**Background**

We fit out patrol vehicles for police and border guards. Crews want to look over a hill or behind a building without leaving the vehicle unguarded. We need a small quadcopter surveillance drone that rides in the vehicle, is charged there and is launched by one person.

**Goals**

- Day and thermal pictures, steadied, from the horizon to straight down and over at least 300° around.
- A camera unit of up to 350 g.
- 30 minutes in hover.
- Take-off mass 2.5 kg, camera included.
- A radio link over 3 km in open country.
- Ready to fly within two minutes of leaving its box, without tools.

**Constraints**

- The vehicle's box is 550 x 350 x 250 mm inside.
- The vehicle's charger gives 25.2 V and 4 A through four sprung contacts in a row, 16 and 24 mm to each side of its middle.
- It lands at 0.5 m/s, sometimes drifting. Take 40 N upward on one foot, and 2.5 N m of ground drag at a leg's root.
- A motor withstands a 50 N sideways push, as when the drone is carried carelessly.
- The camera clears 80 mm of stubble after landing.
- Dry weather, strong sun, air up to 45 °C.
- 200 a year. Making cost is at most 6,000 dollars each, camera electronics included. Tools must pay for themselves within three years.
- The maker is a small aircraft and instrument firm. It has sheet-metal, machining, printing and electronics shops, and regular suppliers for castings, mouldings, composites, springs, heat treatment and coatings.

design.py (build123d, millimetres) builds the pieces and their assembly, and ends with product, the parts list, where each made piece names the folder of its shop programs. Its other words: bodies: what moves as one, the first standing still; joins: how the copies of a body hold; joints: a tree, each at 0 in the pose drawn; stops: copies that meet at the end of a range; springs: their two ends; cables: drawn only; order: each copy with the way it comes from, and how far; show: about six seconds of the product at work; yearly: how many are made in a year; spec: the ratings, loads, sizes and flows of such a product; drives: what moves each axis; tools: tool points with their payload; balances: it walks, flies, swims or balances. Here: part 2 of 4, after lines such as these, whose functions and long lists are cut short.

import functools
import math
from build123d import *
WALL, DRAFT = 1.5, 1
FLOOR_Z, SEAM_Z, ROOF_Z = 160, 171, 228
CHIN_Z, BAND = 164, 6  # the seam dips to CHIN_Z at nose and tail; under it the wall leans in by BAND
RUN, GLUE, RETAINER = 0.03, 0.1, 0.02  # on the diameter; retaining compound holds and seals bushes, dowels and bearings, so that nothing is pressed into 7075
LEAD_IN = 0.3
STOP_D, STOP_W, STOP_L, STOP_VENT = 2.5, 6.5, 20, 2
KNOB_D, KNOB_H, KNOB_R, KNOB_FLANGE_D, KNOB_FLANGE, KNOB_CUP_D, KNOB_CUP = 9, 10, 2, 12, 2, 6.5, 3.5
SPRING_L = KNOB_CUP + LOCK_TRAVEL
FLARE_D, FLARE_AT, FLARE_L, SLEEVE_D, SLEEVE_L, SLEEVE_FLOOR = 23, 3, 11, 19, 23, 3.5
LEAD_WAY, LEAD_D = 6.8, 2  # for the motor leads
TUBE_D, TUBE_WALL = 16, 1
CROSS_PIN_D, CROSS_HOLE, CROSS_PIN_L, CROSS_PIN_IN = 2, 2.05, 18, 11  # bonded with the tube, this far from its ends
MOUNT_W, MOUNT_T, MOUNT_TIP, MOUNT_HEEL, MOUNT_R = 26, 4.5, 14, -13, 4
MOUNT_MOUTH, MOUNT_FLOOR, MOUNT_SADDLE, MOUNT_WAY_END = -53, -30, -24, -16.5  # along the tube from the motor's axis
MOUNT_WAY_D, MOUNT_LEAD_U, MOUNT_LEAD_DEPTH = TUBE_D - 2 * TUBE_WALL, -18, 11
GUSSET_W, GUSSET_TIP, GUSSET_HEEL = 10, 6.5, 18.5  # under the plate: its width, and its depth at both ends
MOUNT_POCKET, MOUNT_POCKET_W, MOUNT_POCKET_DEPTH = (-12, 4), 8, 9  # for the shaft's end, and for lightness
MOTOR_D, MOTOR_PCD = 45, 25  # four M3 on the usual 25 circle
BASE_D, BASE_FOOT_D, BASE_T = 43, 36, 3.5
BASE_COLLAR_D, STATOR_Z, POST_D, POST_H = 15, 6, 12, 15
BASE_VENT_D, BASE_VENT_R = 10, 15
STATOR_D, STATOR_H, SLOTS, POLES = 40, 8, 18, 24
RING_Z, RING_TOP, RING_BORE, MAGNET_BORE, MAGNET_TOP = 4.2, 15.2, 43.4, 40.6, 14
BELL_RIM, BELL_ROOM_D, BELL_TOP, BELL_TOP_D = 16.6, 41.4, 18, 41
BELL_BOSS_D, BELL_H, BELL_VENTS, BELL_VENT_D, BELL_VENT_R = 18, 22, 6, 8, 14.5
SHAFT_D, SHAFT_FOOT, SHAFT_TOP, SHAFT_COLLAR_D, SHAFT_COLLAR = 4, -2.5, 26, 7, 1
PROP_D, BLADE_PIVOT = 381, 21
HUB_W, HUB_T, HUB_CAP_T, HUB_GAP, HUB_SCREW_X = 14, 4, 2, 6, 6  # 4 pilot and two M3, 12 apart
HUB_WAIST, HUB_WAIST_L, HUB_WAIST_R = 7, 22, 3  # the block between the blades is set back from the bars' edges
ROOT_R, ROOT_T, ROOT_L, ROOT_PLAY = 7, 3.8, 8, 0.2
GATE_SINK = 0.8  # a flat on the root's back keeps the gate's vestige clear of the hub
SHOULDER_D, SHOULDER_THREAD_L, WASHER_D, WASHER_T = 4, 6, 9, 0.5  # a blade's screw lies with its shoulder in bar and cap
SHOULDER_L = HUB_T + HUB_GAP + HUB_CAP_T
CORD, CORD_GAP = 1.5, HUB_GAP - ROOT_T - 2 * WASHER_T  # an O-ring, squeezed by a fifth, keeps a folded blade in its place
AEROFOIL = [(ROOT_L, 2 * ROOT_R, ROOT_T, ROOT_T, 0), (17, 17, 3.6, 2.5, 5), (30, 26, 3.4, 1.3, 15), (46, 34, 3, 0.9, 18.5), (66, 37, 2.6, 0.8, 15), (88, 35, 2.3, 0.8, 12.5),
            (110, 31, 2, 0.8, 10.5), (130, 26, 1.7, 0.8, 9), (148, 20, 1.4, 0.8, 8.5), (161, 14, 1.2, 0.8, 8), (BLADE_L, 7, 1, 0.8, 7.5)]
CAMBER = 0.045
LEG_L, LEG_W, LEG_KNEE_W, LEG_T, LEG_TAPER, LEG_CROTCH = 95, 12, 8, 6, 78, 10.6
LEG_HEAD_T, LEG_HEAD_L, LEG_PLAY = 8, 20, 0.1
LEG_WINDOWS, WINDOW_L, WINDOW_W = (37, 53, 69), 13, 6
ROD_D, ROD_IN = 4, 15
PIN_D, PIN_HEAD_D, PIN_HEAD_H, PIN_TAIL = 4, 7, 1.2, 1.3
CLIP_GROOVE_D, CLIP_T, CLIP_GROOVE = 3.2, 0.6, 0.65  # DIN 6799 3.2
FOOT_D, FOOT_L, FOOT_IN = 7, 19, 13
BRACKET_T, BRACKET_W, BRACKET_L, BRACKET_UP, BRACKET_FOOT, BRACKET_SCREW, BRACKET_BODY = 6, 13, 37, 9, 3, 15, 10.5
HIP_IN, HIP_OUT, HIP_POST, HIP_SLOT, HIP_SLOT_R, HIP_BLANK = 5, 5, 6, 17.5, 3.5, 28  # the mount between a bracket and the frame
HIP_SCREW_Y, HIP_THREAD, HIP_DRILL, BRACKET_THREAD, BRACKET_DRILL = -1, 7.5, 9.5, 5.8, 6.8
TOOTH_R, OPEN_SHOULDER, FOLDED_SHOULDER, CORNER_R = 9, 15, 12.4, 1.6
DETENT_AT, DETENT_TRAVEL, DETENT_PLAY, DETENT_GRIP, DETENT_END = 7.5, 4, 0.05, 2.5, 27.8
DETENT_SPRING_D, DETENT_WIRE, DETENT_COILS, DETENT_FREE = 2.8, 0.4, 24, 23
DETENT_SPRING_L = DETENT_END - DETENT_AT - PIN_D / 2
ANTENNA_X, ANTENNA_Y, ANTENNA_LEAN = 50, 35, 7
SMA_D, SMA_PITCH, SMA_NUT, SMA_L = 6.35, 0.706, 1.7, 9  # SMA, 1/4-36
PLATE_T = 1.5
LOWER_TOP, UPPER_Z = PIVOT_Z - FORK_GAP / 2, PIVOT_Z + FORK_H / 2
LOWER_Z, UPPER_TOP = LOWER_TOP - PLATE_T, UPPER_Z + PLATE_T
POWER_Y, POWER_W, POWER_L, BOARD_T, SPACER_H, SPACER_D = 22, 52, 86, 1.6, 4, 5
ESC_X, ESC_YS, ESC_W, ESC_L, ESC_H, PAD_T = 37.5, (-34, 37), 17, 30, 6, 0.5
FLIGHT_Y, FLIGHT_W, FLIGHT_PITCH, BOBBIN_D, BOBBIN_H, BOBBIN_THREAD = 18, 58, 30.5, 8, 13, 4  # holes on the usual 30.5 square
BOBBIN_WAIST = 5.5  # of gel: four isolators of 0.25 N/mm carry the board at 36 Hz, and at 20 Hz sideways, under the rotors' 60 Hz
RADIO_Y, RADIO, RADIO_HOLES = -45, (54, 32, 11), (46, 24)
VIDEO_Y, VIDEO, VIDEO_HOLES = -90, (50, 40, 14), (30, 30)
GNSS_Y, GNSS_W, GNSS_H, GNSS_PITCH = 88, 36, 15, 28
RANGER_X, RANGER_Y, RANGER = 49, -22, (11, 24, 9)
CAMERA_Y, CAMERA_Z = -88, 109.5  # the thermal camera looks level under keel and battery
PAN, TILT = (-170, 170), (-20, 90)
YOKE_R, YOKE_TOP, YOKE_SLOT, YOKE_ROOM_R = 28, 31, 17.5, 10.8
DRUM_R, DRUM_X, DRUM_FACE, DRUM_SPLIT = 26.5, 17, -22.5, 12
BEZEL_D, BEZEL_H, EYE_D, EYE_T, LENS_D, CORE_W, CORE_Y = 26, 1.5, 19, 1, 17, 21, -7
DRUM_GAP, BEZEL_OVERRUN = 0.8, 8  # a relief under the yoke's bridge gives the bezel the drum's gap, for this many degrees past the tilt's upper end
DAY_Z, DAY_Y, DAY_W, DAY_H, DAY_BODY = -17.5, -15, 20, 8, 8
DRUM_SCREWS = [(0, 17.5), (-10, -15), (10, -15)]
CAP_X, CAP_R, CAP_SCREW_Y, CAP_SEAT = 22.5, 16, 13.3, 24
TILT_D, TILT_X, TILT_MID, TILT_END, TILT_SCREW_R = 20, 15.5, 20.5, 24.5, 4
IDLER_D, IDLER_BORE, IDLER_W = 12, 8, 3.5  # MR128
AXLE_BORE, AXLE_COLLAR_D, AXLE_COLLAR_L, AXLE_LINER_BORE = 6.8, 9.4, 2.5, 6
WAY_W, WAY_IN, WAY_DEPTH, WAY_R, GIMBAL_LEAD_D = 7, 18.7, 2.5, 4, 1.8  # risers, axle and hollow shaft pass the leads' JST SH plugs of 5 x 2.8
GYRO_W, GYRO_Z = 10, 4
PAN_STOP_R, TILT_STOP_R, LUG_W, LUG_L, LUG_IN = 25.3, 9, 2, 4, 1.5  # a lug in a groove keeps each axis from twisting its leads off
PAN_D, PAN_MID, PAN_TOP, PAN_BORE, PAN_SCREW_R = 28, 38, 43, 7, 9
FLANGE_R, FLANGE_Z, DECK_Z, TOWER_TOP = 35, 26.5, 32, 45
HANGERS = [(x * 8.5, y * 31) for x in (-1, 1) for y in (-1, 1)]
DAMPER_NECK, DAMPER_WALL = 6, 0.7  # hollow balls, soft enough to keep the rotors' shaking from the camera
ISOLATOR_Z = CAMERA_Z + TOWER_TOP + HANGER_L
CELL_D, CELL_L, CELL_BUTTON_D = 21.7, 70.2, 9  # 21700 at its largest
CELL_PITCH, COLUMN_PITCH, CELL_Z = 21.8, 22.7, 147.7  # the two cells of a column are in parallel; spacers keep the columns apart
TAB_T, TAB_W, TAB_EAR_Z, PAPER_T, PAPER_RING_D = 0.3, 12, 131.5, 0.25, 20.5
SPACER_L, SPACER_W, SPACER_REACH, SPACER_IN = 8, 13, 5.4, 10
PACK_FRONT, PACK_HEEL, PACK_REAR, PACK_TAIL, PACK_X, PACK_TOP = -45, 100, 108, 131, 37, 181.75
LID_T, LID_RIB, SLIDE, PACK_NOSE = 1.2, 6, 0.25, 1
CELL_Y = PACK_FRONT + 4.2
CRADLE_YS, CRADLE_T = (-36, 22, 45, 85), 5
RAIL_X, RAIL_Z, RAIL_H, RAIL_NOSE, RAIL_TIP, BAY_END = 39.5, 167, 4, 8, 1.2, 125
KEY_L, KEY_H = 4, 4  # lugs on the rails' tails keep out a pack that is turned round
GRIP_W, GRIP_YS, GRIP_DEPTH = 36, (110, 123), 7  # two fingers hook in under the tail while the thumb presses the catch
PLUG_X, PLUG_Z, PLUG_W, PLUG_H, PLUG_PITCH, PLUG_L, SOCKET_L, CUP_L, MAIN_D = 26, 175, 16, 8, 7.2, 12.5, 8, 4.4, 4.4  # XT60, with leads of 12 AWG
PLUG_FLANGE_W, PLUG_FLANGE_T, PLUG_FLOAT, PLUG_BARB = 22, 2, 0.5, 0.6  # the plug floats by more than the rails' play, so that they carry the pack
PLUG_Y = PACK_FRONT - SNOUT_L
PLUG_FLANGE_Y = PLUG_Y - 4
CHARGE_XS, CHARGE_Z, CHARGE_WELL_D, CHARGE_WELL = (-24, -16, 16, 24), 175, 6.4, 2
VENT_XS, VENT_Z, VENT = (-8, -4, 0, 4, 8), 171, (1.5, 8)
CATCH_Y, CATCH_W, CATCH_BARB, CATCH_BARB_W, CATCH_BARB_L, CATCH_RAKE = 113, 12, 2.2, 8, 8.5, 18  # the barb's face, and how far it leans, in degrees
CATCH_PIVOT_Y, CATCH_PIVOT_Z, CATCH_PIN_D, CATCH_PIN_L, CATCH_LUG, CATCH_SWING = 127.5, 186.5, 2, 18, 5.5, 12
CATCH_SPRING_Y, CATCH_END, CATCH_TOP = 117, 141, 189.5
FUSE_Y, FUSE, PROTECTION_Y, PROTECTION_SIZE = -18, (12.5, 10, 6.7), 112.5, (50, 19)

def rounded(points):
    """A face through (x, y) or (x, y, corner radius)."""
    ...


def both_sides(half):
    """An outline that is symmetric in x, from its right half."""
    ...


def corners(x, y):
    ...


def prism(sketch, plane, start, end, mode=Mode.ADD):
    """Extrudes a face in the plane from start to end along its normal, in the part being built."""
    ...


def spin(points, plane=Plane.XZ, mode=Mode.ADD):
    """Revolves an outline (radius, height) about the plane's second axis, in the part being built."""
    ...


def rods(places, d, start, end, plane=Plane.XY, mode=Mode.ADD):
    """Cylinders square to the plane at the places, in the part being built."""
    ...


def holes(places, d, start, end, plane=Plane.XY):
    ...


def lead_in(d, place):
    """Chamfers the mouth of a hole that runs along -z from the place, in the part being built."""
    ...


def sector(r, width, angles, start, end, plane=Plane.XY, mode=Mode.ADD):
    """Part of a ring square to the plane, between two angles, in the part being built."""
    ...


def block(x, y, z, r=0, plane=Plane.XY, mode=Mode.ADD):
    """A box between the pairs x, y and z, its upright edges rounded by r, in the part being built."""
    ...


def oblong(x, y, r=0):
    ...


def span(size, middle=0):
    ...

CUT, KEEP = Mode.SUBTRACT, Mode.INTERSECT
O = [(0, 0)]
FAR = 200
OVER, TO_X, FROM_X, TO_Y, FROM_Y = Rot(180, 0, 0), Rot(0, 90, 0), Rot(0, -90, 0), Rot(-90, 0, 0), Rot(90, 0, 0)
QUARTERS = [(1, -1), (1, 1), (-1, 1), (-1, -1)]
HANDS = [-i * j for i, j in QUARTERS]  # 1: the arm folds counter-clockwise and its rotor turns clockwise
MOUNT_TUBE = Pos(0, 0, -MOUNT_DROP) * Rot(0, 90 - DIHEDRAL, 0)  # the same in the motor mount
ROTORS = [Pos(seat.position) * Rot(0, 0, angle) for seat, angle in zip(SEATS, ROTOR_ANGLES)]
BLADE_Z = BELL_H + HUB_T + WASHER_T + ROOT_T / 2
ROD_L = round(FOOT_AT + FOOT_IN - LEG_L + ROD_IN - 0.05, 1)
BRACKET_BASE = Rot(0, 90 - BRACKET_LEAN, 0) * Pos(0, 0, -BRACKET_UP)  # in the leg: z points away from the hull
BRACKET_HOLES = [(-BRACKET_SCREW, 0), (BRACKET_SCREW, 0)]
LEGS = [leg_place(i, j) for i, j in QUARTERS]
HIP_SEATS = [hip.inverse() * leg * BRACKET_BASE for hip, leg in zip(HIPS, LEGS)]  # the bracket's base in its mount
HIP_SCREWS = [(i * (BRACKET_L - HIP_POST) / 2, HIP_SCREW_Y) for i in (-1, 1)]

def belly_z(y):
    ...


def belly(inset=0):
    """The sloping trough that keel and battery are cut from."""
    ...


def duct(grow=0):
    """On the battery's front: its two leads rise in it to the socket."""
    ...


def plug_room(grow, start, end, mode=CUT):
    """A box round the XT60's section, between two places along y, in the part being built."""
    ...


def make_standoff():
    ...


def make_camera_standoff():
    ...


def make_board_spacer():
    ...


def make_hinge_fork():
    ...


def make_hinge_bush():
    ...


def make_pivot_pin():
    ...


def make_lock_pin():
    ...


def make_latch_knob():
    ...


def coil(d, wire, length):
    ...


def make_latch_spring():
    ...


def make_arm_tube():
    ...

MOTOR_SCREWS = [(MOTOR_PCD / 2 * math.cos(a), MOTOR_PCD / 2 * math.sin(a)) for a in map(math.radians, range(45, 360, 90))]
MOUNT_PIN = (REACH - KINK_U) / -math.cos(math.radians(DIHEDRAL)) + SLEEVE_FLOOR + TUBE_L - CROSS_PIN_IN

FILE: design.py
def mount_plan(start):
    """The motor mount from above, from start along the arm."""
    half = [(SLEEVE_D / 2, start), (SLEEVE_D / 2, MOUNT_HEEL - 4, 4.2), (MOUNT_W / 2, MOUNT_HEEL + 2, 4), (MOUNT_W / 2, MOUNT_TIP, MOUNT_R)]
    return rounded([(u, w, *r) for w, u, *r in both_sides(half)])


def mount_pocket():
    return oblong(MOUNT_POCKET, span(MOUNT_POCKET_W), 3.5)


def gusset_line(u):
    """A point of the slanted underside, which runs from the plate's tip into the sleeve."""
    return u, -GUSSET_TIP - (GUSSET_HEEL - GUSSET_TIP) * (MOUNT_TIP - u) / (MOUNT_TIP - MOUNT_HEEL)


def make_motor_mount():
    tube, r = Plane(MOUNT_TUBE), SLEEVE_D / 2
    with BuildPart() as part:
        rods(O, SLEEVE_D, MOUNT_MOUTH, 0, tube)
        block((-20, 0), span(SLEEVE_D), (MOUNT_SADDLE, 0), plane=tube)
        split(bisect_by=Plane.YZ.offset(MOUNT_HEEL), keep=Keep.BOTTOM)
        split(bisect_by=Plane.XY, keep=Keep.BOTTOM)
        prism(mount_plan(MOUNT_HEEL - 8), Plane.XY, -MOUNT_T, 0)
        block((MOUNT_HEEL, MOUNT_TIP), span(GUSSET_W), (-GUSSET_HEEL, 0))
        prism(rounded([gusset_line(MOUNT_MOUTH), gusset_line(MOUNT_W), (MOUNT_W, -FAR)]), Plane.XZ, *span(FAR), CUT)
        holes(O, TUBE_D + GLUE, -FAR, MOUNT_FLOOR, tube)
        lead_in(TUBE_D + GLUE, MOUNT_TUBE * Pos(0, 0, MOUNT_MOUTH) * OVER)
        holes(O, MOUNT_WAY_D, -FAR, MOUNT_WAY_END, tube)
        holes([(MOUNT_LEAD_U, 0)], LEAD_WAY, -MOUNT_LEAD_DEPTH, 0)
        holes(MOTOR_SCREWS, 3.2, -MOUNT_T, 0)
        prism(mount_pocket(), Plane.XY, -MOUNT_POCKET_DEPTH, 0, CUT)
        holes(O, CROSS_HOLE, *span(2 * r + 2), Plane(MOUNT_TUBE * Pos(0, 0, MOUNT_PIN) * Rot(0, 90, 0)))
    return part.part


# ---------------------------------------------------------------- motors

def around(radius, count, start=0):
    return [(radius * math.cos(a), radius * math.sin(a)) for a in (math.radians(start + k * 360 / count) for k in range(count))]


HUB_SCREWS = [(-HUB_SCREW_X, 0), (HUB_SCREW_X, 0)]
BLADE_PIVOTS = [(-BLADE_PIVOT, 0), (BLADE_PIVOT, 0)]


def make_motor_base():
    """With its two ball bearings, which aren't drawn."""
    with BuildPart() as part:
        spin([(0, 0), (BASE_FOOT_D / 2, 0), (BASE_D / 2, BASE_T - 1), (BASE_D / 2, BASE_T), (BASE_COLLAR_D / 2, BASE_T), (BASE_COLLAR_D / 2, STATOR_Z), (POST_D / 2, STATOR_Z), (POST_D / 2, POST_H), (0, POST_H)])
        holes(O, SHAFT_D + RUN, 0, POST_H)
        holes(MOTOR_SCREWS, 3, 0, BASE_T)
        holes(around(BASE_VENT_R, 4), BASE_VENT_D, 0, BASE_T)  # cooling air, and the way of the leads
    return part.part


def make_motor_bell():
    """With its shaft, which the motor's maker presses in before he balances the rotor."""
    shaft, collar, nose = SHAFT_D / 2, SHAFT_COLLAR_D / 2, POST_H + 0.05
    with BuildPart() as part:
        spin([(0, nose), (collar, nose), (collar, BELL_RIM), (BELL_ROOM_D / 2, BELL_RIM), (BELL_ROOM_D / 2, MAGNET_TOP + 0.2), (RING_BORE / 2, MAGNET_TOP + 0.2), (RING_BORE / 2, RING_TOP), (MOTOR_D / 2, RING_TOP),
              (MOTOR_D / 2, BELL_RIM), (BELL_TOP_D / 2, BELL_TOP), (BELL_BOSS_D / 2, BELL_TOP), (BELL_BOSS_D / 2, BELL_H), (0, BELL_H)])
        spin([(0, SHAFT_FOOT), (shaft, SHAFT_FOOT), (shaft, SHAFT_TOP - LEAD_IN), (shaft - LEAD_IN, SHAFT_TOP), (0, SHAFT_TOP)])
        rods(O, SHAFT_COLLAR_D, -SHAFT_COLLAR, -0.05)
        holes(HUB_SCREWS, 3, BELL_RIM, BELL_H)
        holes(around(BELL_VENT_R, BELL_VENTS), BELL_VENT_D, BELL_RIM, BELL_H)
    return part.part


def make_stator():
    """Teeth with their shoes; each carries a coil."""
    with BuildPart() as part:
        with BuildSketch():
            Circle(STATOR_D / 2)
            Circle(STATOR_D / 2 - 1, mode=CUT)
            with PolarLocations(STATOR_D / 2, SLOTS, 180 / SLOTS):
                Rectangle(4, 1.6, mode=CUT)
            Circle(11.5)
            Circle(POST_D / 2, mode=CUT)
            with PolarLocations(15.2, SLOTS):
                Rectangle(8.4, 2)
        extrude(amount=STATOR_H)
    return part.part


def make_winding():
    with BuildPart() as part:
        with BuildSketch(Plane.XY.offset(-1.6)):
            with PolarLocations(15.2, SLOTS):
                Trapezoid(5.6, 7, 83, rotation=90)
        extrude(amount=STATOR_H + 3.2)
        with BuildSketch():
            with PolarLocations(15.2, SLOTS):
                Rectangle(8.4, 2)
        extrude(amount=STATOR_H, mode=CUT)
        spin([(11, -1.6), (12.2, -1.6), (12.2, -0.4), (11, -0.4)])  # the links from coil to coil
    return part.part


def make_magnet_ring():
    """The steel ring with its magnets."""
    with BuildPart() as part:
        rods(O, MOTOR_D, RING_Z, RING_TOP)
        holes(O, RING_BORE, RING_Z, RING_TOP)
        with BuildSketch(Plane.XY.offset(STATOR_Z)):
            with PolarLocations((MAGNET_BORE + 1.5) / 2, POLES):
                Rectangle(1.5, 4.2)
        extrude(amount=MAGNET_TOP - STATOR_Z)
    return part.part


# ---------------------------------------------------------------- propellers

def hub_plan():
    with BuildSketch() as plan:
        SlotCenterToCenter(2 * BLADE_PIVOT, HUB_W)
    return plan.face()


HUB_BLOCK = BLADE_PIVOT - ROOT_R - ROOT_PLAY  # a folded blade meets the block's corner


def hub_waists():
    """What is taken from both sides of the block."""
    return [oblong(span(HUB_WAIST_L), sorted((i * HUB_WAIST / 2, i * HUB_W)), HUB_WAIST_R) for i in (1, -1)]


def make_hub_bar():
    with BuildPart() as part:
        prism(hub_plan(), Plane.XY, 0, HUB_T)
        block(span(2 * HUB_BLOCK), span(HUB_W), (HUB_T, HUB_T + HUB_GAP))
        prism(hub_waists(), Plane.XY, HUB_T, FAR, CUT)
        holes(O, SHAFT_D, 0, FAR)
        holes(HUB_SCREWS, 3.2, 0, FAR)
        holes(BLADE_PIVOTS, SHOULDER_D, 0, FAR)
        for x, y in O + BLADE_PIVOTS:
            lead_in(SHOULDER_D, Pos(x, y) * OVER)
    return part.part


def make_hub_cap():
    with BuildPart() as part:
        prism(hub_plan(), Plane.XY, 0, HUB_CAP_T)
        holes(HUB_SCREWS, 3.2, 0, FAR)
        holes(BLADE_PIVOTS, SHOULDER_D, 0, FAR)
    return part.part


def blade_point(row, along, side, hand=1):
    """A point of a section: along runs from the leading edge (0) to the trailing edge (1); side is 1 on top, -1 below, 0 on the camber line."""
    x, chord, thick, land, pitch = row
    inside = min(max(along, 0), 1)
    fullness = math.sin(math.pi * inside ** 0.7)
    rise = CAMBER * chord * 4 * inside * (1 - inside) * (1 - land / thick) + side * (land + (thick - land) * fullness) / 2
    ahead = chord * (0.5 - along) - (chord - 2 * ROOT_R) * 0.1
    return Vector(x, hand * ahead * math.cos(math.radians(pitch)), rise + chord * (0.5 - inside) * math.sin(math.radians(pitch)))


def make_blade_ccw():
    steps = [k / 6 for k in range(7)]
    with BuildPart() as part:
        sections = []
        for row in AEROFOIL:
            top, under = ([blade_point(row, along, side) for along in steps] for side in (1, -1))
            sections.append(Face(Wire([Edge.make_spline(top, parameters=steps), Edge.make_line(top[-1], under[-1]), Edge.make_spline(under[::-1], parameters=steps), Edge.make_line(under[0], top[0])])))
        loft(sections)
        with BuildSketch(Plane.XY.offset(-ROOT_T / 2)):
            Circle(ROOT_R)
            Rectangle(ROOT_L, 2 * ROOT_R, align=(Align.MIN, Align.CENTER))
            Circle(SHOULDER_D / 2 + 0.1, mode=CUT)
            with Locations((-ROOT_R, 0)):
                Rectangle(2 * GATE_SINK, 2 * ROOT_R, mode=CUT)
        extrude(amount=ROOT_T)
    return part.part


def make_blade_cw():
    with BuildPart() as part:
        add(make_blade_ccw())
        mirror(about=Plane.XZ, mode=Mode.REPLACE)
    return part.part


# ---------------------------------------------------------------- legs

def bracket_point(along, down):
    """From the bracket's base into the leg's (x, z)."""
    p = (BRACKET_BASE * Pos(along, 0, down)).position
    return p.X, p.Z


def bracket_plan():
    """In the leg's (x, z): a foot, two shoulders that stop the leg, and between them the tooth that the detent pin drops behind."""
    half, flank, floor, tip = LEG_HEAD_T / 2, PIN_D / 2 + DETENT_PLAY, DETENT_AT - PIN_D / 2 - 0.1, TOOTH_R + 1
    foot = both_sides([(BRACKET_L / 2, 0, 0.5), (BRACKET_L / 2, BRACKET_FOOT, 0.5), (BRACKET_BODY, BRACKET_FOOT, CORNER_R)])
    foot = [(*bracket_point(a, b), r) for a, b, r in foot[3:] + foot[:3]]
    with BuildSketch() as plan:
        add(rounded([(tip, tip), (flank, tip), (flank, floor, CORNER_R), (-half, floor, CORNER_R), (-half, FOLDED_SHOULDER, 0.5), *foot,
                     (OPEN_SHOULDER, -half - CORNER_R, 0.5), (OPEN_SHOULDER, -half, 0.5), (floor, -half, CORNER_R), (floor, flank, CORNER_R), (tip, flank)]))
        with BuildSketch(mode=CUT):
            Rectangle(FAR, FAR, align=Align.MIN)
            Circle(TOOTH_R, mode=CUT)
    return plan.face()


def make_leg_bracket():
    with BuildPart() as part:
        prism(bracket_plan(), Plane.XZ, *span(BRACKET_W))
        for side in (1, -1):
            block(span(FAR), sorted((side * BRACKET_T / 2, side * FAR)), (BRACKET_FOOT, FAR), plane=Plane(BRACKET_BASE), mode=CUT)
        holes(O, PIN_D, *span(FAR), Plane.XZ)
        for side, turn in ((1, TO_Y), (-1, FROM_Y)):
            lead_in(PIN_D, Pos(0, side * BRACKET_T / 2) * turn)
        holes(BRACKET_HOLES, 2.7, 0, BRACKET_FOOT + 1, Plane(BRACKET_BASE))
    return part.part


def hip_plan():
    """A leg mount from the side, before its seat is cut: two posts and a bridge."""
    half = BRACKET_L / 2
    return rounded(both_sides([(half, -HIP_BLANK), (half, 0), (half - HIP_POST, 0), (half - HIP_POST, -HIP_SLOT, HIP_SLOT_R)]))


def leg_mount(seat):
    """It carries a leg's load through the shell's floor to the frame"""
    with BuildPart() as part:
        prism(hip_plan(), Plane.XZ, -HIP_OUT, HIP_IN)
        split(bisect_by=Plane(seat), keep=Keep.BOTTOM)
        holes(HIP_SCREWS, 2.5, -HIP_DRILL, 0)
        holes(HIP_SCREWS, 3, -HIP_THREAD, 0)
        holes(BRACKET_HOLES, 2.05, -BRACKET_DRILL, 1, Plane(seat))
        holes(BRACKET_HOLES, 2.5, -BRACKET_THREAD, 1, Plane(seat))
    return part.part


def make_left_leg_mount():
    return leg_mount(HIP_SEATS[0])


def make_rear_leg_mount():
    return leg_mount(HIP_SEATS[1])


def make_right_leg_mount():
    with BuildPart() as part:
        add(make_left_leg_mount())
        mirror(about=Plane.YZ, mode=Mode.REPLACE)
    return part.part


def leg_plan():
    gap, tip = (BRACKET_T + LEG_PLAY) / 2, -LEG_HEAD_T / 2
    half = [(gap, LEG_CROTCH, CORNER_R), (gap, tip + 1.5), (gap + 0.6, tip), (LEG_W / 2, tip), (LEG_W / 2, LEG_TAPER, 20), (LEG_KNEE_W / 2, LEG_L, 1.5)]
    return rounded([(x, y, *r) for y, x, *r in both_sides(half)])


def detent_slot():
    with BuildSketch() as plan:
        with Locations((DETENT_AT + DETENT_TRAVEL / 2, 0)):
            SlotCenterToCenter(DETENT_TRAVEL, PIN_D)
    return plan.face()


def leg_windows():
    return [rounded([(x + a, b, 2) for a, b in (corners(WINDOW_L, WINDOW_W)[k] for k in (0, 2, 3, 1))]) for x in LEG_WINDOWS]


def make_upper_leg():
    with BuildPart() as part:
        with BuildSketch(Plane.XY.offset(-LEG_HEAD_T / 2)):
            add(leg_plan())
            add(leg_windows(), mode=CUT)
        extrude(amount=LEG_HEAD_T)
        with BuildSketch(Plane.XZ.offset(-LEG_W)):
            Circle(LEG_HEAD_T / 2)
            Rectangle(LEG_HEAD_L, LEG_HEAD_T, align=(Align.MIN, Align.CENTER))
            Rectangle(LEG_L + 1, LEG_T, align=(Align.MIN, Align.CENTER))
            Circle(PIN_D / 2, mode=CUT)
            add(detent_slot(), mode=CUT)
        extrude(amount=2 * LEG_W, mode=KEEP)
        for side, turn in ((1, TO_Y), (-1, FROM_Y)):
            lead_in(PIN_D, Pos(0, side * LEG_W / 2) * turn)
        holes(O, DETENT_SPRING_D + 0.2, 0, DETENT_END, Plane.YZ)
        holes(O, ROD_D + GLUE, LEG_L - ROD_IN, FAR, Plane.YZ)
        lead_in(ROD_D + GLUE, Pos(LEG_L) * TO_X)
    return part.part


PIN_GROOVE = LEG_W + LEG_PLAY  # under the head


def leg_pin(head, tail):
    """A headed pin across the leg, with a groove for its clip."""
    r, end = (PIN_D - RUN) / 2, -PIN_GROOVE - CLIP_GROOVE - tail
    with BuildPart() as part:
        spin([(0, head), (PIN_HEAD_D / 2 - LEAD_IN, head), (PIN_HEAD_D / 2, head - LEAD_IN), (PIN_HEAD_D / 2, 0), (r, 0), (r, end + LEAD_IN), (r - LEAD_IN, end), (0, end)])
        spin([(CLIP_GROOVE_D / 2, -PIN_GROOVE), (PIN_D, -PIN_GROOVE), (PIN_D, -PIN_GROOVE - CLIP_GROOVE), (CLIP_GROOVE_D / 2, -PIN_GROOVE - CLIP_GROOVE)], mode=CUT)
    return part.part


def make_leg_pin():
    return leg_pin(PIN_HEAD_H, PIN_TAIL)


def make_detent_pin():
    return leg_pin(DETENT_GRIP, DETENT_GRIP)


def make_detent_spring():
    return coil(DETENT_SPRING_D, DETENT_WIRE, DETENT_SPRING_L)


def make_leg_rod():
    with BuildPart() as part:
        rods(O, ROD_D, 0, ROD_L)
    return part.part


def make_foot():
    r = FOOT_D / 2
    with BuildPart() as part:
        spin([(0, 0), (r - 0.6, 0), (r, FOOT_L, r - 0.3), (0, FOOT_L)])
        holes(O, ROD_D + GLUE, 0, FOOT_IN)
    return part.part


# ---------------------------------------------------------------- camera

CAP_SCREWS = [(-CAP_SCREW_Y, 0), (CAP_SCREW_Y, 0)]
TILT_SCREWS = [(-TILT_SCREW_R, 0), (TILT_SCREW_R, 0)]
PAN_SCREWS = [(0, -PAN_SCREW_R), (0, PAN_SCREW_R)]
PAN_SEAT = 29  # of the screws under the yoke's bridge
PILOT = 1.7  # for tapping screws 2.2


def lug_angles(r, travel=(0, 0), spare=0):
    """What a stop lug at radius r covers, seen from a piece that turns through the travel."""
    half = math.degrees(LUG_L / 2 / r) + spare
    return -90 - travel[1] - half, -90 - travel[0] + half


def yoke_body():
    with BuildPart() as part:
        with BuildSketch(Plane.XZ.rotated((0, 0, 90))):
            with BuildLine():
                Polyline((YOKE_R, 0), (YOKE_R, YOKE_TOP), (0, YOKE_TOP), (0, -YOKE_R))
                CenterArc((0, 0), YOKE_R, -90, 90)
            make_face()
        revolve(axis=Axis.Z)
    return part.part


def make_camera_base():
    with BuildPart() as part:
        room, tower = YOKE_R + 1, PAN_D / 2 + 1
        spin([(room, FLANGE_Z), (FLANGE_R, FLANGE_Z), (FLANGE_R, FLANGE_Z + 3), (room + WALL, FLANGE_Z + 3), (room + WALL, DECK_Z + WALL), (tower + WALL, DECK_Z + WALL), (tower + WALL, TOWER_TOP),
              (PAN_BORE / 2 + 1, TOWER_TOP), (PAN_BORE / 2 + 1, PAN_TOP), (tower, PAN_TOP), (tower, DECK_Z), (room, DECK_Z)])
        rods(HANGERS, 6, FLANGE_Z, TOWER_TOP)
        sector(PAN_STOP_R, LUG_W, lug_angles(PAN_STOP_R), YOKE_TOP - LUG_IN, DECK_Z + 1)
        holes(HANGERS, 2.9, 0, FAR)
        holes(PAN_SCREWS, 2.3, 0, FAR)
    return part.part


def make_camera_yoke():
    rim = BEZEL_D / 2, DRUM_FACE - BEZEL_H
    rim_angle = math.degrees(math.atan2(*rim))
    with BuildPart() as part:
        add(yoke_body())
        with BuildSketch(Plane.YZ.offset(-YOKE_SLOT)):
            Circle(DRUM_R + DRUM_GAP)
            with Locations((0, 20)):
                Rectangle(FAR, FAR, align=(Align.CENTER, Align.MAX))
        extrude(amount=2 * YOKE_SLOT, mode=CUT)
        sector(math.hypot(*rim), 2 * DRUM_GAP, (rim_angle + TILT[0] - BEZEL_OVERRUN, rim_angle), *span(BEZEL_D), Plane.YZ, CUT)
        holes(O, 2 * YOKE_ROOM_R, *span(FAR), Plane.YZ)
        for i in (1, -1):
            holes(O, 2 * (CAP_R + SLIDE), i * CAP_X, i * FAR, Plane.YZ)
        lead_in(2 * YOKE_ROOM_R, Pos(-CAP_X) * FROM_X)  # for the idler cap's spigot
        holes(CAP_SCREWS, PILOT, *span(FAR), Plane.YZ)
        way = [(CAP_X + 0.5, FAR), (CAP_X + 0.5, 0), (WAY_IN, 0), (WAY_IN, YOKE_TOP - WAY_DEPTH, WAY_R)]  # the leads rise on both sides, and meet under the pan motor
        prism(rounded(both_sides(way)), Plane.XZ, *span(WAY_W), CUT)
        sector(PAN_STOP_R, LUG_W + 0.6, lug_angles(PAN_STOP_R, PAN, 0.7), YOKE_TOP - LUG_IN - 0.5, DECK_Z, mode=CUT)
        holes(PAN_SCREWS, 2.3, 0, FAR)
        holes(PAN_SCREWS, 4.4, 0, PAN_SEAT)
    return part.part


def yoke_cap(i):
    with BuildPart() as part:
        add(yoke_body())
        rods(O, 2 * CAP_R, i * CAP_X, i * FAR, Plane.YZ, KEEP)
        holes(CAP_SCREWS, 2.4, *span(FAR), Plane.YZ)
        holes(CAP_SCREWS, 4.6, i * CAP_SEAT, i * FAR, Plane.YZ)
    return part.part


def make_motor_cap():
    with BuildPart() as part:
        add(yoke_cap(1))
        holes(O, TILT_D + 0.3, 0, TILT_END, Plane.YZ)
        holes(TILT_SCREWS, 2.3, 0, FAR, Plane.YZ)
        holes(TILT_SCREWS, 4.4, TILT_END + 1.2, FAR, Plane.YZ)
        block((0, TILT_END), span(WAY_W), (0, CAP_R - 1.5), mode=CUT)
    return part.part


def make_idler_cap():
    with BuildPart() as part:
        add(yoke_cap(-1))
        rods(O, 2 * (YOKE_ROOM_R - SLIDE), -CAP_X, -YOKE_SLOT - 0.5, Plane.YZ)
        sector(TILT_STOP_R, LUG_W, lug_angles(TILT_STOP_R), -CAP_X, LUG_IN - DRUM_X, Plane.YZ)
        holes(O, AXLE_COLLAR_D + 3 * GLUE, -DRUM_X - AXLE_COLLAR_L, 0, Plane.YZ)
        holes(O, AXLE_BORE, -CAP_SEAT, 0, Plane.YZ)
        block((-CAP_SEAT, -DRUM_X - AXLE_COLLAR_L - 1), span(AXLE_BORE), (0, CAP_R - 1.5), mode=CUT)
    return part.part


AXLE_PROFILE = [((IDLER_BORE - RETAINER) / 2 + out, z) for out, z in ((-LEAD_IN, IDLER_W), (0, IDLER_W - LEAD_IN), (0, 0))] + [(AXLE_COLLAR_D / 2, 0), (AXLE_COLLAR_D / 2, -AXLE_COLLAR_L)]


def make_idler_axle():
    with BuildPart() as part:
        spin([(AXLE_BORE / 2, IDLER_W), *AXLE_PROFILE, (AXLE_BORE / 2, -AXLE_COLLAR_L)])
    return part.part


def drum_body(inset=0):
    with BuildPart() as part:
        Sphere(DRUM_R - inset, rotation=(0, 90, 0))
        block(span(2 * (DRUM_X - inset)), (DRUM_FACE + 2 * inset, FAR), span(FAR), mode=KEEP)
    return part.part


def make_camera_drum():
    with BuildPart() as part:
        add(drum_body())
        add(drum_body(WALL), mode=CUT)
        with BuildPart(mode=Mode.PRIVATE) as inside:
            rods(O, IDLER_D + 4, -DRUM_X, IDLER_W + 1 - DRUM_X, Plane.YZ)
            rods(O, 2 * TILT_STOP_R + LUG_W + 3, -DRUM_X, LUG_IN + 1.7 - DRUM_X, Plane.YZ)
            rods(O, TILT_D + 3, TILT_X - 2, DRUM_X, Plane.YZ)
            rods(O, LENS_D + 3, -CORE_Y, FAR, Plane.XZ)
            rods(DRUM_SCREWS, 5, -DRUM_SPLIT, -DRUM_SPLIT + 7, Plane.XZ)
            for x, z in DRUM_SCREWS:
                block(span(2, x), (DRUM_SPLIT - 7, DRUM_SPLIT), sorted((z, 2 * z)))
            block(span(DAY_W + 3), (-FAR, DAY_Y + 4), span(DAY_H + 3, DAY_Z))
            add(drum_body(WALL / 3), mode=KEEP)
        add(inside.part)
        split(bisect_by=Plane.XZ.offset(-DRUM_SPLIT), keep=Keep.TOP)
        rods(O, BEZEL_D, -DRUM_FACE - 1, -DRUM_FACE + BEZEL_H, Plane.XZ)
        spin([(0, -DRUM_FACE - EYE_T), (EYE_D / 2 + 0.05, -DRUM_FACE - EYE_T), (EYE_D / 2 + 0.05, -DRUM_FACE), (BEZEL_D / 2 - BEZEL_H, -DRUM_FACE + BEZEL_H), (0, -DRUM_FACE + BEZEL_H)], Plane((0, 0, 0), x_dir=(1, 0, 0), z_dir=(0, 0, -1)), CUT)
        holes(O, LENS_D + 0.2, 0, FAR, Plane.XZ)
        block(span(DAY_W + 0.2), span(DAY_H + 0.2, DAY_Z), (-DAY_Y, FAR), 2, Plane.XZ, CUT)
        block(span(DAY_BODY - 2), span(DAY_BODY - 2, DAY_Z), (0, FAR), plane=Plane.XZ, mode=CUT)
        holes(O, IDLER_D + RETAINER, -FAR, IDLER_W - DRUM_X, Plane.YZ)
        sector(TILT_STOP_R, LUG_W + 0.6, lug_angles(TILT_STOP_R, TILT, 3), -DRUM_X - 1, LUG_IN + 0.5 - DRUM_X, Plane.YZ, CUT)
        holes(O, IDLER_D - 1.4, -FAR, 0, Plane.YZ)
        holes(O, TILT_D + 0.3, TILT_X, FAR, Plane.YZ)
        holes(TILT_SCREWS, 2.3, 0, FAR, Plane.YZ)
        holes(DRUM_SCREWS, PILOT, -DRUM_SPLIT, -DRUM_SPLIT + 6, Plane.XZ)
    return part.part


def make_drum_back():
    with BuildPart() as part:
        add(drum_body())
        add(drum_body(WALL), mode=CUT)
        with BuildPart(mode=Mode.PRIVATE) as inside:
            rods(DRUM_SCREWS, 6.8, -FAR, 0, Plane.XZ)
            add(drum_body(WALL / 3), mode=KEEP)
        add(inside.part)
        split(bisect_by=Plane.XZ.offset(-DRUM_SPLIT), keep=Keep.BOTTOM)
        holes(DRUM_SCREWS, 2.4, -FAR, 0, Plane.XZ)
        holes(DRUM_SCREWS, 4.6, -FAR, -DRUM_SPLIT - WALL, Plane.XZ)
    return part.part


def motor_half(d, start, end, bore, screws, tapped_from, plane):
    with BuildPart() as part:
        rods(O, d, start, end, plane)
        holes(O, bore, start, end, plane)
        holes(screws, 2, tapped_from, tapped_from + (4 if tapped_from == start else -3.8), plane)
    return part.part


def make_pan_rotor():
    return motor_half(PAN_D, YOKE_TOP, PAN_MID - 0.1, PAN_BORE, PAN_SCREWS, YOKE_TOP, Plane.XY)

def make_pan_stator():
    return motor_half(PAN_D, PAN_MID, PAN_TOP, PAN_BORE, PAN_SCREWS, PAN_TOP, Plane.XY)


def make_tilt_rotor():
    return motor_half(TILT_D, TILT_X, TILT_MID - 0.1, 3, TILT_SCREWS, TILT_X, Plane.YZ)


def make_tilt_stator():
    return motor_half(TILT_D, TILT_MID, TILT_END, 3, TILT_SCREWS, TILT_END, Plane.YZ)


def make_thermal_camera():
    with BuildPart() as part:
        block(span(CORE_W), (CORE_Y, CORE_Y + 11), span(CORE_W))
        rods(O, LENS_D, -CORE_Y, -DRUM_FACE - 2.5, Plane.XZ)
    return part.part


def make_camera_gyro():
    """On the back of the thermal core; the gimbal controller steadies the camera by it."""
    with BuildPart() as part:
        block(span(GYRO_W), (CORE_Y + 11, CORE_Y + 12), span(GYRO_W, GYRO_Z))
        block(span(3), (CORE_Y + 12, CORE_Y + 13), span(3, GYRO_Z + 2))
    return part.part


def make_day_camera():
    with BuildPart() as part:
        block(span(DAY_BODY), (DAY_Y + 4, DAY_Y + 12), span(DAY_BODY, DAY_Z))
        rods([(0, DAY_Z)], DAY_BODY - 2.2, -DAY_Y - 4, -DAY_Y - 0.5, Plane.XZ)
    return part.part


def make_thermal_window():
    with BuildPart() as part:
        rods(O, EYE_D, -DRUM_FACE - EYE_T, -DRUM_FACE, Plane.XZ)
    return part.part


def make_day_window():
    with BuildPart() as part:
        block(span(DAY_W), span(DAY_H, DAY_Z), (-DAY_Y, -DAY_Y + EYE_T), 2, Plane.XZ)
    return part.part


def make_damper():
    neck, top = DAMPER_NECK / 2, ISOLATOR_Z - LOWER_TOP
    with BuildPart() as part:
        spin([(1.5, -PLATE_T - 1.2), (neck + 1, -PLATE_T - 1.2), (neck + 1, -PLATE_T), (neck, -PLATE_T), (neck, 0), (neck + 1.2, 0), (neck + 2.6, top / 2, 4), (neck + 1.2, top), (neck, top),
              (neck, top + PLATE_T), (neck + 1, top + PLATE_T), (neck + 1, top + PLATE_T + 1.2), (1.5, top + PLATE_T + 1.2)])
        spin([(0, DAMPER_WALL), (neck + 1.2 - DAMPER_WALL, DAMPER_WALL), (neck + 2.6 - DAMPER_WALL, top / 2, 4 - DAMPER_WALL), (neck + 1.2 - DAMPER_WALL, top - DAMPER_WALL), (0, top - DAMPER_WALL)], mode=CUT)
    return part.part


# ---------------------------------------------------------------- battery

CELL_PLACES = [(i * COLUMN_PITCH, CELL_Z + k * CELL_PITCH) for i in (-1, 0, 1) for k in (0, 1)]
BRICK_YS = [CELL_Y + k * (CELL_L + 2 * (TAB_T + PAPER_T)) for k in (0, 1)]  # the cells' front ends
TAB_Z, TAB_H = CELL_Z + CELL_PITCH / 2, CELL_PITCH + 10
GROOVE_X, GROOVE_DROP = COLUMN_PITCH / 2, CELL_PITCH / 2 + 8.4  # leads lie between the columns, this far under and over the bricks' middle


def pack_body(inset=0):
    with BuildPart() as part:
        prism(rounded([(PACK_FRONT + inset, 0), (PACK_HEEL + 3 - inset, 0), (PACK_HEEL + 3 - inset, belly_z(PACK_HEEL)), (PACK_REAR - inset, FLOOR_Z - SLIDE - inset), (PACK_FRONT + inset, FLOOR_Z - SLIDE - inset)]), Plane.YZ, -FAR, FAR)
        add(belly(inset), mode=KEEP)
        top = PACK_TOP - LID_T + inset
        side = [(PACK_FRONT + inset, FLOOR_Z - 4), (PACK_REAR - 2 - inset, FLOOR_Z - 4), (PACK_REAR - 2 - inset, FLOOR_Z + inset), (PACK_TAIL - 4 - inset / 2, FLOOR_Z + inset), (PACK_TAIL - inset, CHIN_Z + inset / 2),
                (PACK_TAIL - inset, top), (PACK_FRONT + inset, top)]
        prism(rounded(side), Plane.YZ, inset - PACK_X, PACK_X - inset)
        block(span(GRIP_W + 2 * inset), (GRIP_YS[0] - inset, GRIP_YS[1] + inset), (FLOOR_Z - 1, FLOOR_Z + GRIP_DEPTH + inset), 3 + inset, mode=CUT)
    return part.part


def pack_nose():
    """Chamfers the front edges of the pack's top and sides, in the part being built."""
    run = 2 * PACK_NOSE
    prism(rounded([(PACK_FRONT - run, PACK_TOP - 1.6 * PACK_NOSE), (PACK_FRONT + run, PACK_TOP), (PACK_FRONT - run, PACK_TOP)]), Plane.YZ, *span(FAR), CUT)
    for i in (1, -1):
        prism(rounded([(i * (PACK_X - PACK_NOSE), PACK_FRONT), (i * PACK_X, PACK_FRONT + run), (i * PACK_X, PACK_FRONT)]), Plane.XY, FLOOR_Z - SLIDE, FAR, CUT)


def make_battery_case():
    contacts = [(x, CHARGE_Z) for x in CHARGE_XS]
    with BuildPart() as part:
        add(pack_body())
        pack_nose()
        for i in (1, -1):
            side = sorted((i * (PACK_X - 1), i * RAIL_X))
            with BuildPart():  # a rail, its nose tapered both ways
                for y, out, height in ((PACK_FRONT + 2, PACK_X + 0.3, RAIL_TIP), (PACK_FRONT + RAIL_NOSE, RAIL_X, RAIL_H), (PACK_TAIL, RAIL_X, RAIL_H)):
                    with BuildSketch(Plane.XZ.offset(-y)):
                        add(oblong(sorted((i * (PACK_X - 1), i * out)), span(height, RAIL_Z + RAIL_H / 2)))
                loft(ruled=True)
            block(side, (PACK_TAIL - KEY_L, PACK_TAIL), (RAIL_Z, RAIL_Z + RAIL_H + KEY_H))
        add(duct())
        plug_room(WALL, PLUG_Y, PACK_FRONT + 1, Mode.ADD)
        chamfer(part.faces().sort_by(Axis.Y)[0].edges(), LEAD_IN + 0.2)
        add([pack_body(WALL), duct(-LID_T)], mode=CUT)
        with BuildPart(mode=Mode.PRIVATE) as cradles:
            for y in CRADLE_YS:
                block(span(FAR if y > 0 else 1.5 * COLUMN_PITCH), span(CRADLE_T, y), (0, CELL_Z - 6))
            add(belly(WALL / 2), mode=KEEP)
            holes(CELL_PLACES, CELL_D + GLUE / 2, *span(2 * FAR), Plane.XZ)
            block(span(MAIN_D + 3, -GROOVE_X), (0, FAR), (0, FAR), mode=CUT)  # for the minus lead
        add(cradles.part)
        block(span(FUSE[0]), span(FUSE[1], FUSE_Y), (belly_z(FUSE_Y) + 1, FUSE_Z))
        rods(contacts, CHARGE_WELL_D + 2, -PACK_TAIL, CHARGE_WELL + WALL - PACK_TAIL, Plane.XZ)
        holes(contacts, CHARGE_WELL_D, -PACK_TAIL, CHARGE_WELL - PACK_TAIL, Plane.XZ)
        holes(contacts, 4.1, -PACK_TAIL, CHARGE_WELL + WALL - PACK_TAIL, Plane.XZ)
        prism([oblong(span(VENT[0], x), span(VENT[1], VENT_Z)) for x in VENT_XS], Plane.XZ, -PACK_TAIL, WALL - PACK_TAIL, CUT)
        plug_room(GLUE / 2, PLUG_Y, PACK_FRONT + 2)
    return part.part


FUSE_Z = round(belly_z(FUSE_Y + FUSE[1] / 2) + WALL + 0.2, 1)


def barb_plan(grow=0):
    """In (y, z): its face is nearly square to the line from the pivot, so that a pull doesn't lift it; a ramp lies behind."""
    tip, rake = PACK_TOP - CATCH_BARB - grow, math.tan(math.radians(CATCH_RAKE))
    face = lambda z: (CATCH_Y - grow + (PACK_TOP - CATCH_BARB - z) * rake, z)
    return rounded([face(LOWER_Z), face(tip), (CATCH_Y + 1 + grow, tip), (CATCH_Y + CATCH_BARB_L + 4 * grow, PACK_TOP + 0.5), (CATCH_Y + CATCH_BARB_L + 4 * grow, LOWER_Z)])


def make_battery_lid():
    with BuildPart() as part:
        block(span(2 * PACK_X), (PACK_FRONT, PACK_TAIL), (PACK_TOP - LID_T, PACK_TOP))
        pack_nose()
        block(span(CATCH_BARB_W + 4), (CATCH_Y - 2.5, CATCH_Y + CATCH_BARB_L + 2), (PACK_TOP - CATCH_BARB - WALL, PACK_TOP))
        prism(barb_plan(SLIDE), Plane.YZ, *span(CATCH_BARB_W + 1), CUT)
        with BuildPart():  # saddles that hold the upper cells
            for x, z in CELL_PLACES[1::2]:
                for y in CRADLE_YS:
                    block(span(14, x), span(CRADLE_T, y), (z + 8.5, PACK_TOP - LID_T / 2))
            holes(CELL_PLACES, CELL_D + GLUE / 2, *span(2 * FAR), Plane.XZ)
        for i in (1, -1):  # ribs that stiffen it, and centre it in the case
            block(span(1.2, i * (PACK_X - WALL - SLIDE - 0.6)), (PACK_FRONT + 6, PACK_TAIL - 6), (PACK_TOP - LID_T - LID_RIB, PACK_TOP))
    return part.part


def make_battery_catch():
    """A rocker: a thumb presses its tab down, which lifts the barb. It rests on the bay's roof, and its spring's cup stops it at the upper plate."""
    nose, swing = CATCH_SPRING_Y - KNOB_CUP_D / 2 - 1.2, math.radians(CATCH_SWING)
    top = CATCH_PIVOT_Z + (UPPER_Z - CATCH_PIVOT_Z - (CATCH_PIVOT_Y - nose) * math.sin(swing)) / math.cos(swing)
    cup = 2 * CATCH_SPRING_Y - nose
    with BuildPart() as part:
        prism(rounded([(nose, LOWER_Z), (nose, top), (cup, top), (cup, CATCH_TOP), (CATCH_END, CATCH_TOP, 1), (CATCH_END, CATCH_PIVOT_Z, 1), (CATCH_PIVOT_Y, LOWER_Z)]), Plane.YZ, *span(CATCH_W))
        prism(barb_plan(), Plane.YZ, *span(CATCH_BARB_W))
        holes([(0, CATCH_SPRING_Y)], KNOB_CUP_D, UPPER_Z - SPRING_L, UPPER_Z)
        holes([(CATCH_PIVOT_Y, CATCH_PIVOT_Z)], CATCH_PIN_D + SLIDE, *span(FAR), Plane.YZ)
    return part.part


def make_cell():
    """Its plus end is at the top."""
    with BuildPart() as part:
        rods(O, CELL_D, 0, CELL_L - PAPER_T)
        fillet(part.edges().filter_by(GeomType.CIRCLE), 0.6)
        rods(O, CELL_BUTTON_D, 0, CELL_L)
    return part.part


def make_cell_spacer():
    """It lies between two columns, and seats four cells."""
    with BuildPart() as part:
        block(span(SPACER_W), span(CELL_PITCH + 2 * SPACER_REACH), span(SPACER_L))
        holes(corners(COLUMN_PITCH, CELL_PITCH), CELL_D + GLUE / 2, *span(SPACER_L))
        holes(O, 7, *span(SPACER_L))
    return part.part


def make_cell_paper():
    """It covers the tabs on a brick's end, and leaves the grooves open."""
    with BuildPart() as part:
        block(span(2 * COLUMN_PITCH + CELL_D), span(CELL_PITCH + CELL_D), (0, PAPER_T), CELL_D / 2)
        holes(corners(2 * GROOVE_X, 2 * GROOVE_DROP), MAIN_D + 1.5, 0, PAPER_T)
    return part.part


def make_cell_tab():
    """A brick's terminal. Its ear hangs under the cells, stepped out by the paper's thickness to meet that of the other brick."""
    step, end = -(CELL_PITCH + CELL_D) / 2 - 0.2, TAB_EAR_Z - TAB_Z
    face = [(TAB_H / 2, 0), (step, 0), (step - 1, PAPER_T), (end, PAPER_T)]
    with BuildPart() as part:
        prism(rounded(face + [(y, z + TAB_T) for y, z in reversed(face)]), Plane.YZ, *span(TAB_W))
    return part.part


def make_end_tab():
    """The pack's minus terminal, with a foot for the lead in the groove."""
    with BuildPart() as part:
        block(span(TAB_W), (-GROOVE_DROP - MAIN_D / 2, TAB_H / 2), (0, TAB_T), 2)
        block((-GROOVE_X - MAIN_D / 2, 0), span(MAIN_D, -GROOVE_DROP), (0, TAB_T), 2)
    return part.part


def make_cell_bridge():
    with BuildPart() as part:
        block(span(COLUMN_PITCH + TAB_W), span(TAB_H), (0, TAB_T), 2)
    return part.part


def make_protection_board():
    with BuildPart() as part:
        block(*map(span, PROTECTION_SIZE), (0, BOARD_T), 1)
        for x in (-19, -11, 11, 19):
            block(span(6, x), span(5), (BOARD_T, BOARD_T + 1.2))
        block(span(9), span(9), (BOARD_T, BOARD_T + 1.5))
    return part.part


def make_pack_fuse():
    with BuildPart() as part:
        block(span(FUSE[0]), span(FUSE[1]), (0, FUSE[2]), 0.5)
    return part.part


def make_charging_contact():
    with BuildPart() as part:
        spin([(0, 0.6), (2.7, 0.6), (3, 0.3), (3, 0), (2, 0), (2, -4), (0, -4)])
    return part.part


def make_battery_socket():
    with BuildPart() as part:  # XT60, with its solder cups
        block(span(PLUG_W), (0, SOCKET_L), span(PLUG_H))
        block(span(PLUG_W - 2.6), (-7, 0), span(PLUG_H - 2.6))
        chamfer(part.faces().sort_by(Axis.Y)[0].edges(), 0.8)
        rods([(-PLUG_PITCH / 2, 0), (PLUG_PITCH / 2, 0)], MAIN_D, -SOCKET_L - CUP_L, -SOCKET_L, Plane.XZ)
    return part.part


def make_battery_plug():
    with BuildPart() as part:  # XT60 with a flange, its leads at a right angle
        block(span(PLUG_W), (-PLUG_L, -0.3), span(PLUG_H))
        block(span(PLUG_FLANGE_W), span(PLUG_FLANGE_T, PLUG_FLANGE_Y - PLUG_Y), span(PLUG_H))
        block(span(PLUG_W - 2.2), (-7.3, 0), span(PLUG_H - 2.2), mode=CUT)
    return part.part


# ---------------------------------------------------------------- bought units and standard parts

def module(size, pitch, fins=0):
    """A cased unit that stands on z = 0, with four M2.5 holes from below."""
    with BuildPart() as part:
        block(span(size[0]), span(size[1]), (0, size[2]), 2)
        holes(corners(*pitch), 2.5, 0, 5)
        for k in range(fins):
            block(span(3, (k - (fins - 1) / 2) * 5), span(FAR), (size[2] - 5, FAR), mode=CUT)
    return part.part


def make_radio():
    return module(RADIO, RADIO_HOLES)


def make_video_processor():
    return module(VIDEO, VIDEO_HOLES, 9)


def make_satellite_receiver():
    with BuildPart() as part:
        add(module((GNSS_W, GNSS_W, GNSS_H - 4), (GNSS_PITCH, GNSS_PITCH)))
        block(span(25), span(25), (GNSS_H - 4, GNSS_H), 2)  # patch antenna
    return part.part


def make_speed_controller():
    with BuildPart() as part:
        block(span(ESC_W), span(ESC_L), (0, 3), 1)
        for x, y in [(x, y) for x in (-5.5, 0, 5.5) for y in (-3, 3.5)]:
            block(span(4.5, x), span(5.5, y), (3, 4.2))
        block(span(12), span(5, -10), (3, ESC_H), 1)
    return part.part


def make_thermal_pad():
    with BuildPart() as part:
        block(span(ESC_W), span(ESC_L), (0, PAD_T), 1)
    return part.part


def make_gimbal_controller():
    with BuildPart() as part:
        block(span(24), span(14), (0, BOARD_T), 1)
        block(span(7, -5), span(7), (BOARD_T, 2.8))
        block(span(5, 6), span(5), (BOARD_T, 2.6))
    return part.part


def make_range_sensor():
    with BuildPart() as part:
        block(span(RANGER[0]), span(RANGER[1]), (0, RANGER[2]), 1)
        rods([(0, -5), (0, 5)], 6.5, -1, 0)
    return part.part


def make_board_damper():
    with BuildPart() as part:
        rods(O, BOBBIN_WAIST, 0, BOBBIN_H)
        for z in (0, BOBBIN_H - BOBBIN_THREAD):
            rods(O, BOBBIN_D, z, z + BOBBIN_THREAD)
            holes(O, 3, z, z + BOBBIN_THREAD)
    return part.part


def make_antenna_jack():
    with BuildPart() as part:
        with BuildSketch():
            RegularPolygon(4, 6, major_radius=False, rotation=30)
        extrude(amount=2)
        rods(O, 4.5, 2, 7)
        rods(O, SMA_D, -SMA_L, 0)
    return part.part


def make_antenna():
    """It hangs from z = 0, and its whip leans toward +x at the knuckle."""
    knuckle = 10.5
    with BuildPart() as part:
        rods(O, 9, -knuckle, 0)
        spin([(0, 0), (4.4, 0), (4.4, -40), (2.6, -41), (2.6, -68), (3.2, -69), (3.2, -80, 2.5), (0, -80)], Plane(Pos(0, 0, 1 - knuckle) * Rot(0, -ANTENNA_LEAN, 0) * Rot(90, 0, 0)))
        holes(O, SMA_D, -7, 0)
    return part.part


@functools.cache
def screw(d, length, head_d, head_h, key, button=False):
    with BuildPart() as part:
        head = [(head_d / 2, 0.15 * head_h), (head_d / 2 - 0.08 * d, 0.4 * head_h), (0.3 * head_d, 0.85 * head_h), (0.2 * head_d + 0.1, head_h)] if button else [(head_d / 2, 0.9 * head_h), (0.46 * head_d, head_h)]
        spin([(0, -length), (0.38 * d, -length), (d / 2, 0.12 * d - length), (d / 2, 0), (head_d / 2, 0), *head, (0, head_h)])
        with BuildSketch(Plane.XY.offset(head_h)):
            RegularPolygon(key / 2, 6, major_radius=False)
        extrude(amount=-0.55 * head_h, mode=CUT)
    return part.part


def cap_screw(d, length):
    return screw(d, length, {2: 3.8, 2.5: 4.5, 3: 5.5}[d], d, {2: 1.5, 2.5: 2, 3: 2.5}[d])


def button_screw(d, length):
    return screw(d, length, *{2.5: (4.7, 1.4, 1.5), 3: (5.7, 1.65, 2)}[d], True)


def make_tapping_screw():
    with BuildPart() as part:
        spin([(0, -6.5), (0.2, -6.5), (1.1, -4.75), (1.1, 0), (2.1, 0), (2.1, 1.05), (1.4, 1.8), (0, 1.8)])
        block(span(2.2), span(0.5), (0.9, 2), mode=CUT)
        block(span(0.5), span(2.2), (0.9, 2), mode=CUT)
    return part.part


def make_blade_screw():
    with BuildPart() as part:
        add(screw(3, SHOULDER_L + SHOULDER_THREAD_L, 6, 3, 2.5))
        rods(O, SHOULDER_D - RETAINER, 0.1 - SHOULDER_L, 0)
    return part.part


def ring(bore, outside, start, end):
    with BuildPart() as part:
        rods(O, outside, start, end)
        holes(O, bore, start, end)
    return part.part


def dowel(d, length):
    with BuildPart() as part:
        rods(O, d, 0, length)
        chamfer(part.edges().filter_by(GeomType.CIRCLE), d / 10)
    return part.part


def make_friction_ring():
    with BuildPart() as part:
        Torus((SHOULDER_D + CORD) / 2, CORD / 2)
    return part.part


def make_circlip():
    with BuildPart() as part:
        add(ring(CLIP_GROOVE_D, 7, 0, CLIP_T))
        prism(rounded([(0, -1.3), (4, -1.9), (4, 1.9), (0, 1.3)]), Plane.XY, 0, CLIP_T, CUT)
    return part.part


def nut(d, flats, height, collar=0):
    with BuildPart() as part:
        with BuildSketch():
            RegularPolygon(flats / 2, 6, major_radius=False)
        extrude(amount=height)
        if collar:
            rods(O, 0.9 * flats, height, height + collar)
        holes(O, d, 0, height + collar)
    return part.part


# ---------------------------------------------------------------- places

def at(points, z, turn=Rot(0, 0, 0)):
    return [Pos(x, y, z) * turn for x, y in points]


def each(parents, places):
    return [parent * place for parent in parents for place in places]


BLADES = [[rotor * Rot(0, 0, turn) * Pos(BLADE_PIVOT, 0, BLADE_Z) for turn in (0, 180)] for rotor in ROTORS]
HUB_TOP = BELL_H + HUB_T + HUB_GAP + HUB_CAP_T
LEG_PINS, DETENT_PINS = ([leg * Rot(90 + 90 * hand, 0, 0) * Pos(x, LEG_W / 2, 0) * TO_Y for leg, hand in zip(LEGS, HANDS)] for x in (0, DETENT_AT))  # heads outboard
POWER_Z, FLIGHT_Z = LOWER_TOP + SPACER_H, UPPER_TOP + BOBBIN_H
ESCS = [Pos(i * ESC_X, ESC_YS[j > 0], LOWER_TOP) * Rot(0, 0, 180 * (j < 0)) for i, j in QUARTERS]
ANTENNAS = [Pos(i * ANTENNA_X, ANTENNA_Y, FLOOR_Z) * Rot(0, 0, 90 - i * 90) for i in (1, -1)]
PLUG = Pos(PLUG_X, PLUG_Y, PLUG_Z)
GIMBAL_BOARD = Pos(0, CAMERA_Y + 16, ISOLATOR_Z) * OVER  # its plugs are reached from below, through the camera's recess
PROTECTION, PACK_FUSE = Pos(0, PROTECTION_Y, FLOOR_Z + GRIP_DEPTH + WALL), Pos(0, FUSE_Y, FUSE_Z)
CELLS = [Pos(x, y + CELL_L, z) * FROM_Y if x else Pos(x, y, z) * TO_Y for y in BRICK_YS for x, z in CELL_PLACES]  # plus lies forward in the outer columns, aft in the middle one
BRICK_ENDS = [Pos(0, y + k * CELL_L, TAB_Z) * Rot(0, 0, k * 180) * FROM_Y for y in BRICK_YS for k in (0, 1)]  # z points away from the cells
CELL_LINKS = {"Cell tab": [(0, -1), (1, 1), (2, 1)], "Cell bridge": [(0, 0.5), (1, -0.5), (2, -0.5), (3, 0.5)], "End tab": [(3, -1)]}  # the bricks' end, and the column


def link_places(name):
    return [Pos(column * COLUMN_PITCH, 0, 0) * BRICK_ENDS[end] for end, column in CELL_LINKS[name]]


if __name__ == "__main__":
    fork, bush, pivot_pin, lock_pin, knob, spring, circlip = make_hinge_fork(), make_hinge_bush(), make_pivot_pin(), make_lock_pin(), make_latch_knob(), make_latch_spring(), make_circlip()
    tube, mount, base, stator, winding, bell, magnets = make_arm_tube(), make_motor_mount(), make_motor_base(), make_stator(), make_winding(), make_motor_bell(), make_magnet_ring()
    hub_bar, hub_cap, blade_cw, blade_ccw, blade_screw, blade_nut = make_hub_bar(), make_hub_cap(), make_blade_cw(), make_blade_ccw(), make_blade_screw(), nut(3, 5.5, 2.4, 1.6)
    bracket, upper_leg, leg_pivot, detent, detent_spring, rod, foot = make_leg_bracket(), make_upper_leg(), make_leg_pin(), make_detent_pin(), make_detent_spring(), make_leg_rod(), make_foot()
    standoff, hanger, board_spacer, damper, bobbin, controller, pad = make_standoff(), make_camera_standoff(), make_board_spacer(), make_damper(), make_board_damper(), make_speed_controller(), make_thermal_pad()
    cell, tab, bridge, contact, jack, antenna = make_cell(), make_cell_tab(), make_cell_bridge(), make_charging_contact(), make_antenna_jack(), make_antenna()
    cell_spacer, cell_paper, cell_ring = make_cell_spacer(), make_cell_paper(), ring(CELL_BUTTON_D + 1, PAPER_RING_D, CELL_L - PAPER_T, CELL_L)
    stop_dowel, cross_pin, tapping, lock_nut, insert = dowel(STOP_D, STOP_L), dowel(CROSS_PIN_D, CROSS_PIN_L), make_tapping_screw(), nut(2.5, 5, 2, 0.75), ring(2.5, 3.5, -4, 0)
    washer, friction_ring, rear_mount, antenna_nut = ring(SHOULDER_D + 0.3, WASHER_D, 0, WASHER_T), make_friction_ring(), make_rear_leg_mount(), nut(SMA_D, 8, SMA_NUT)
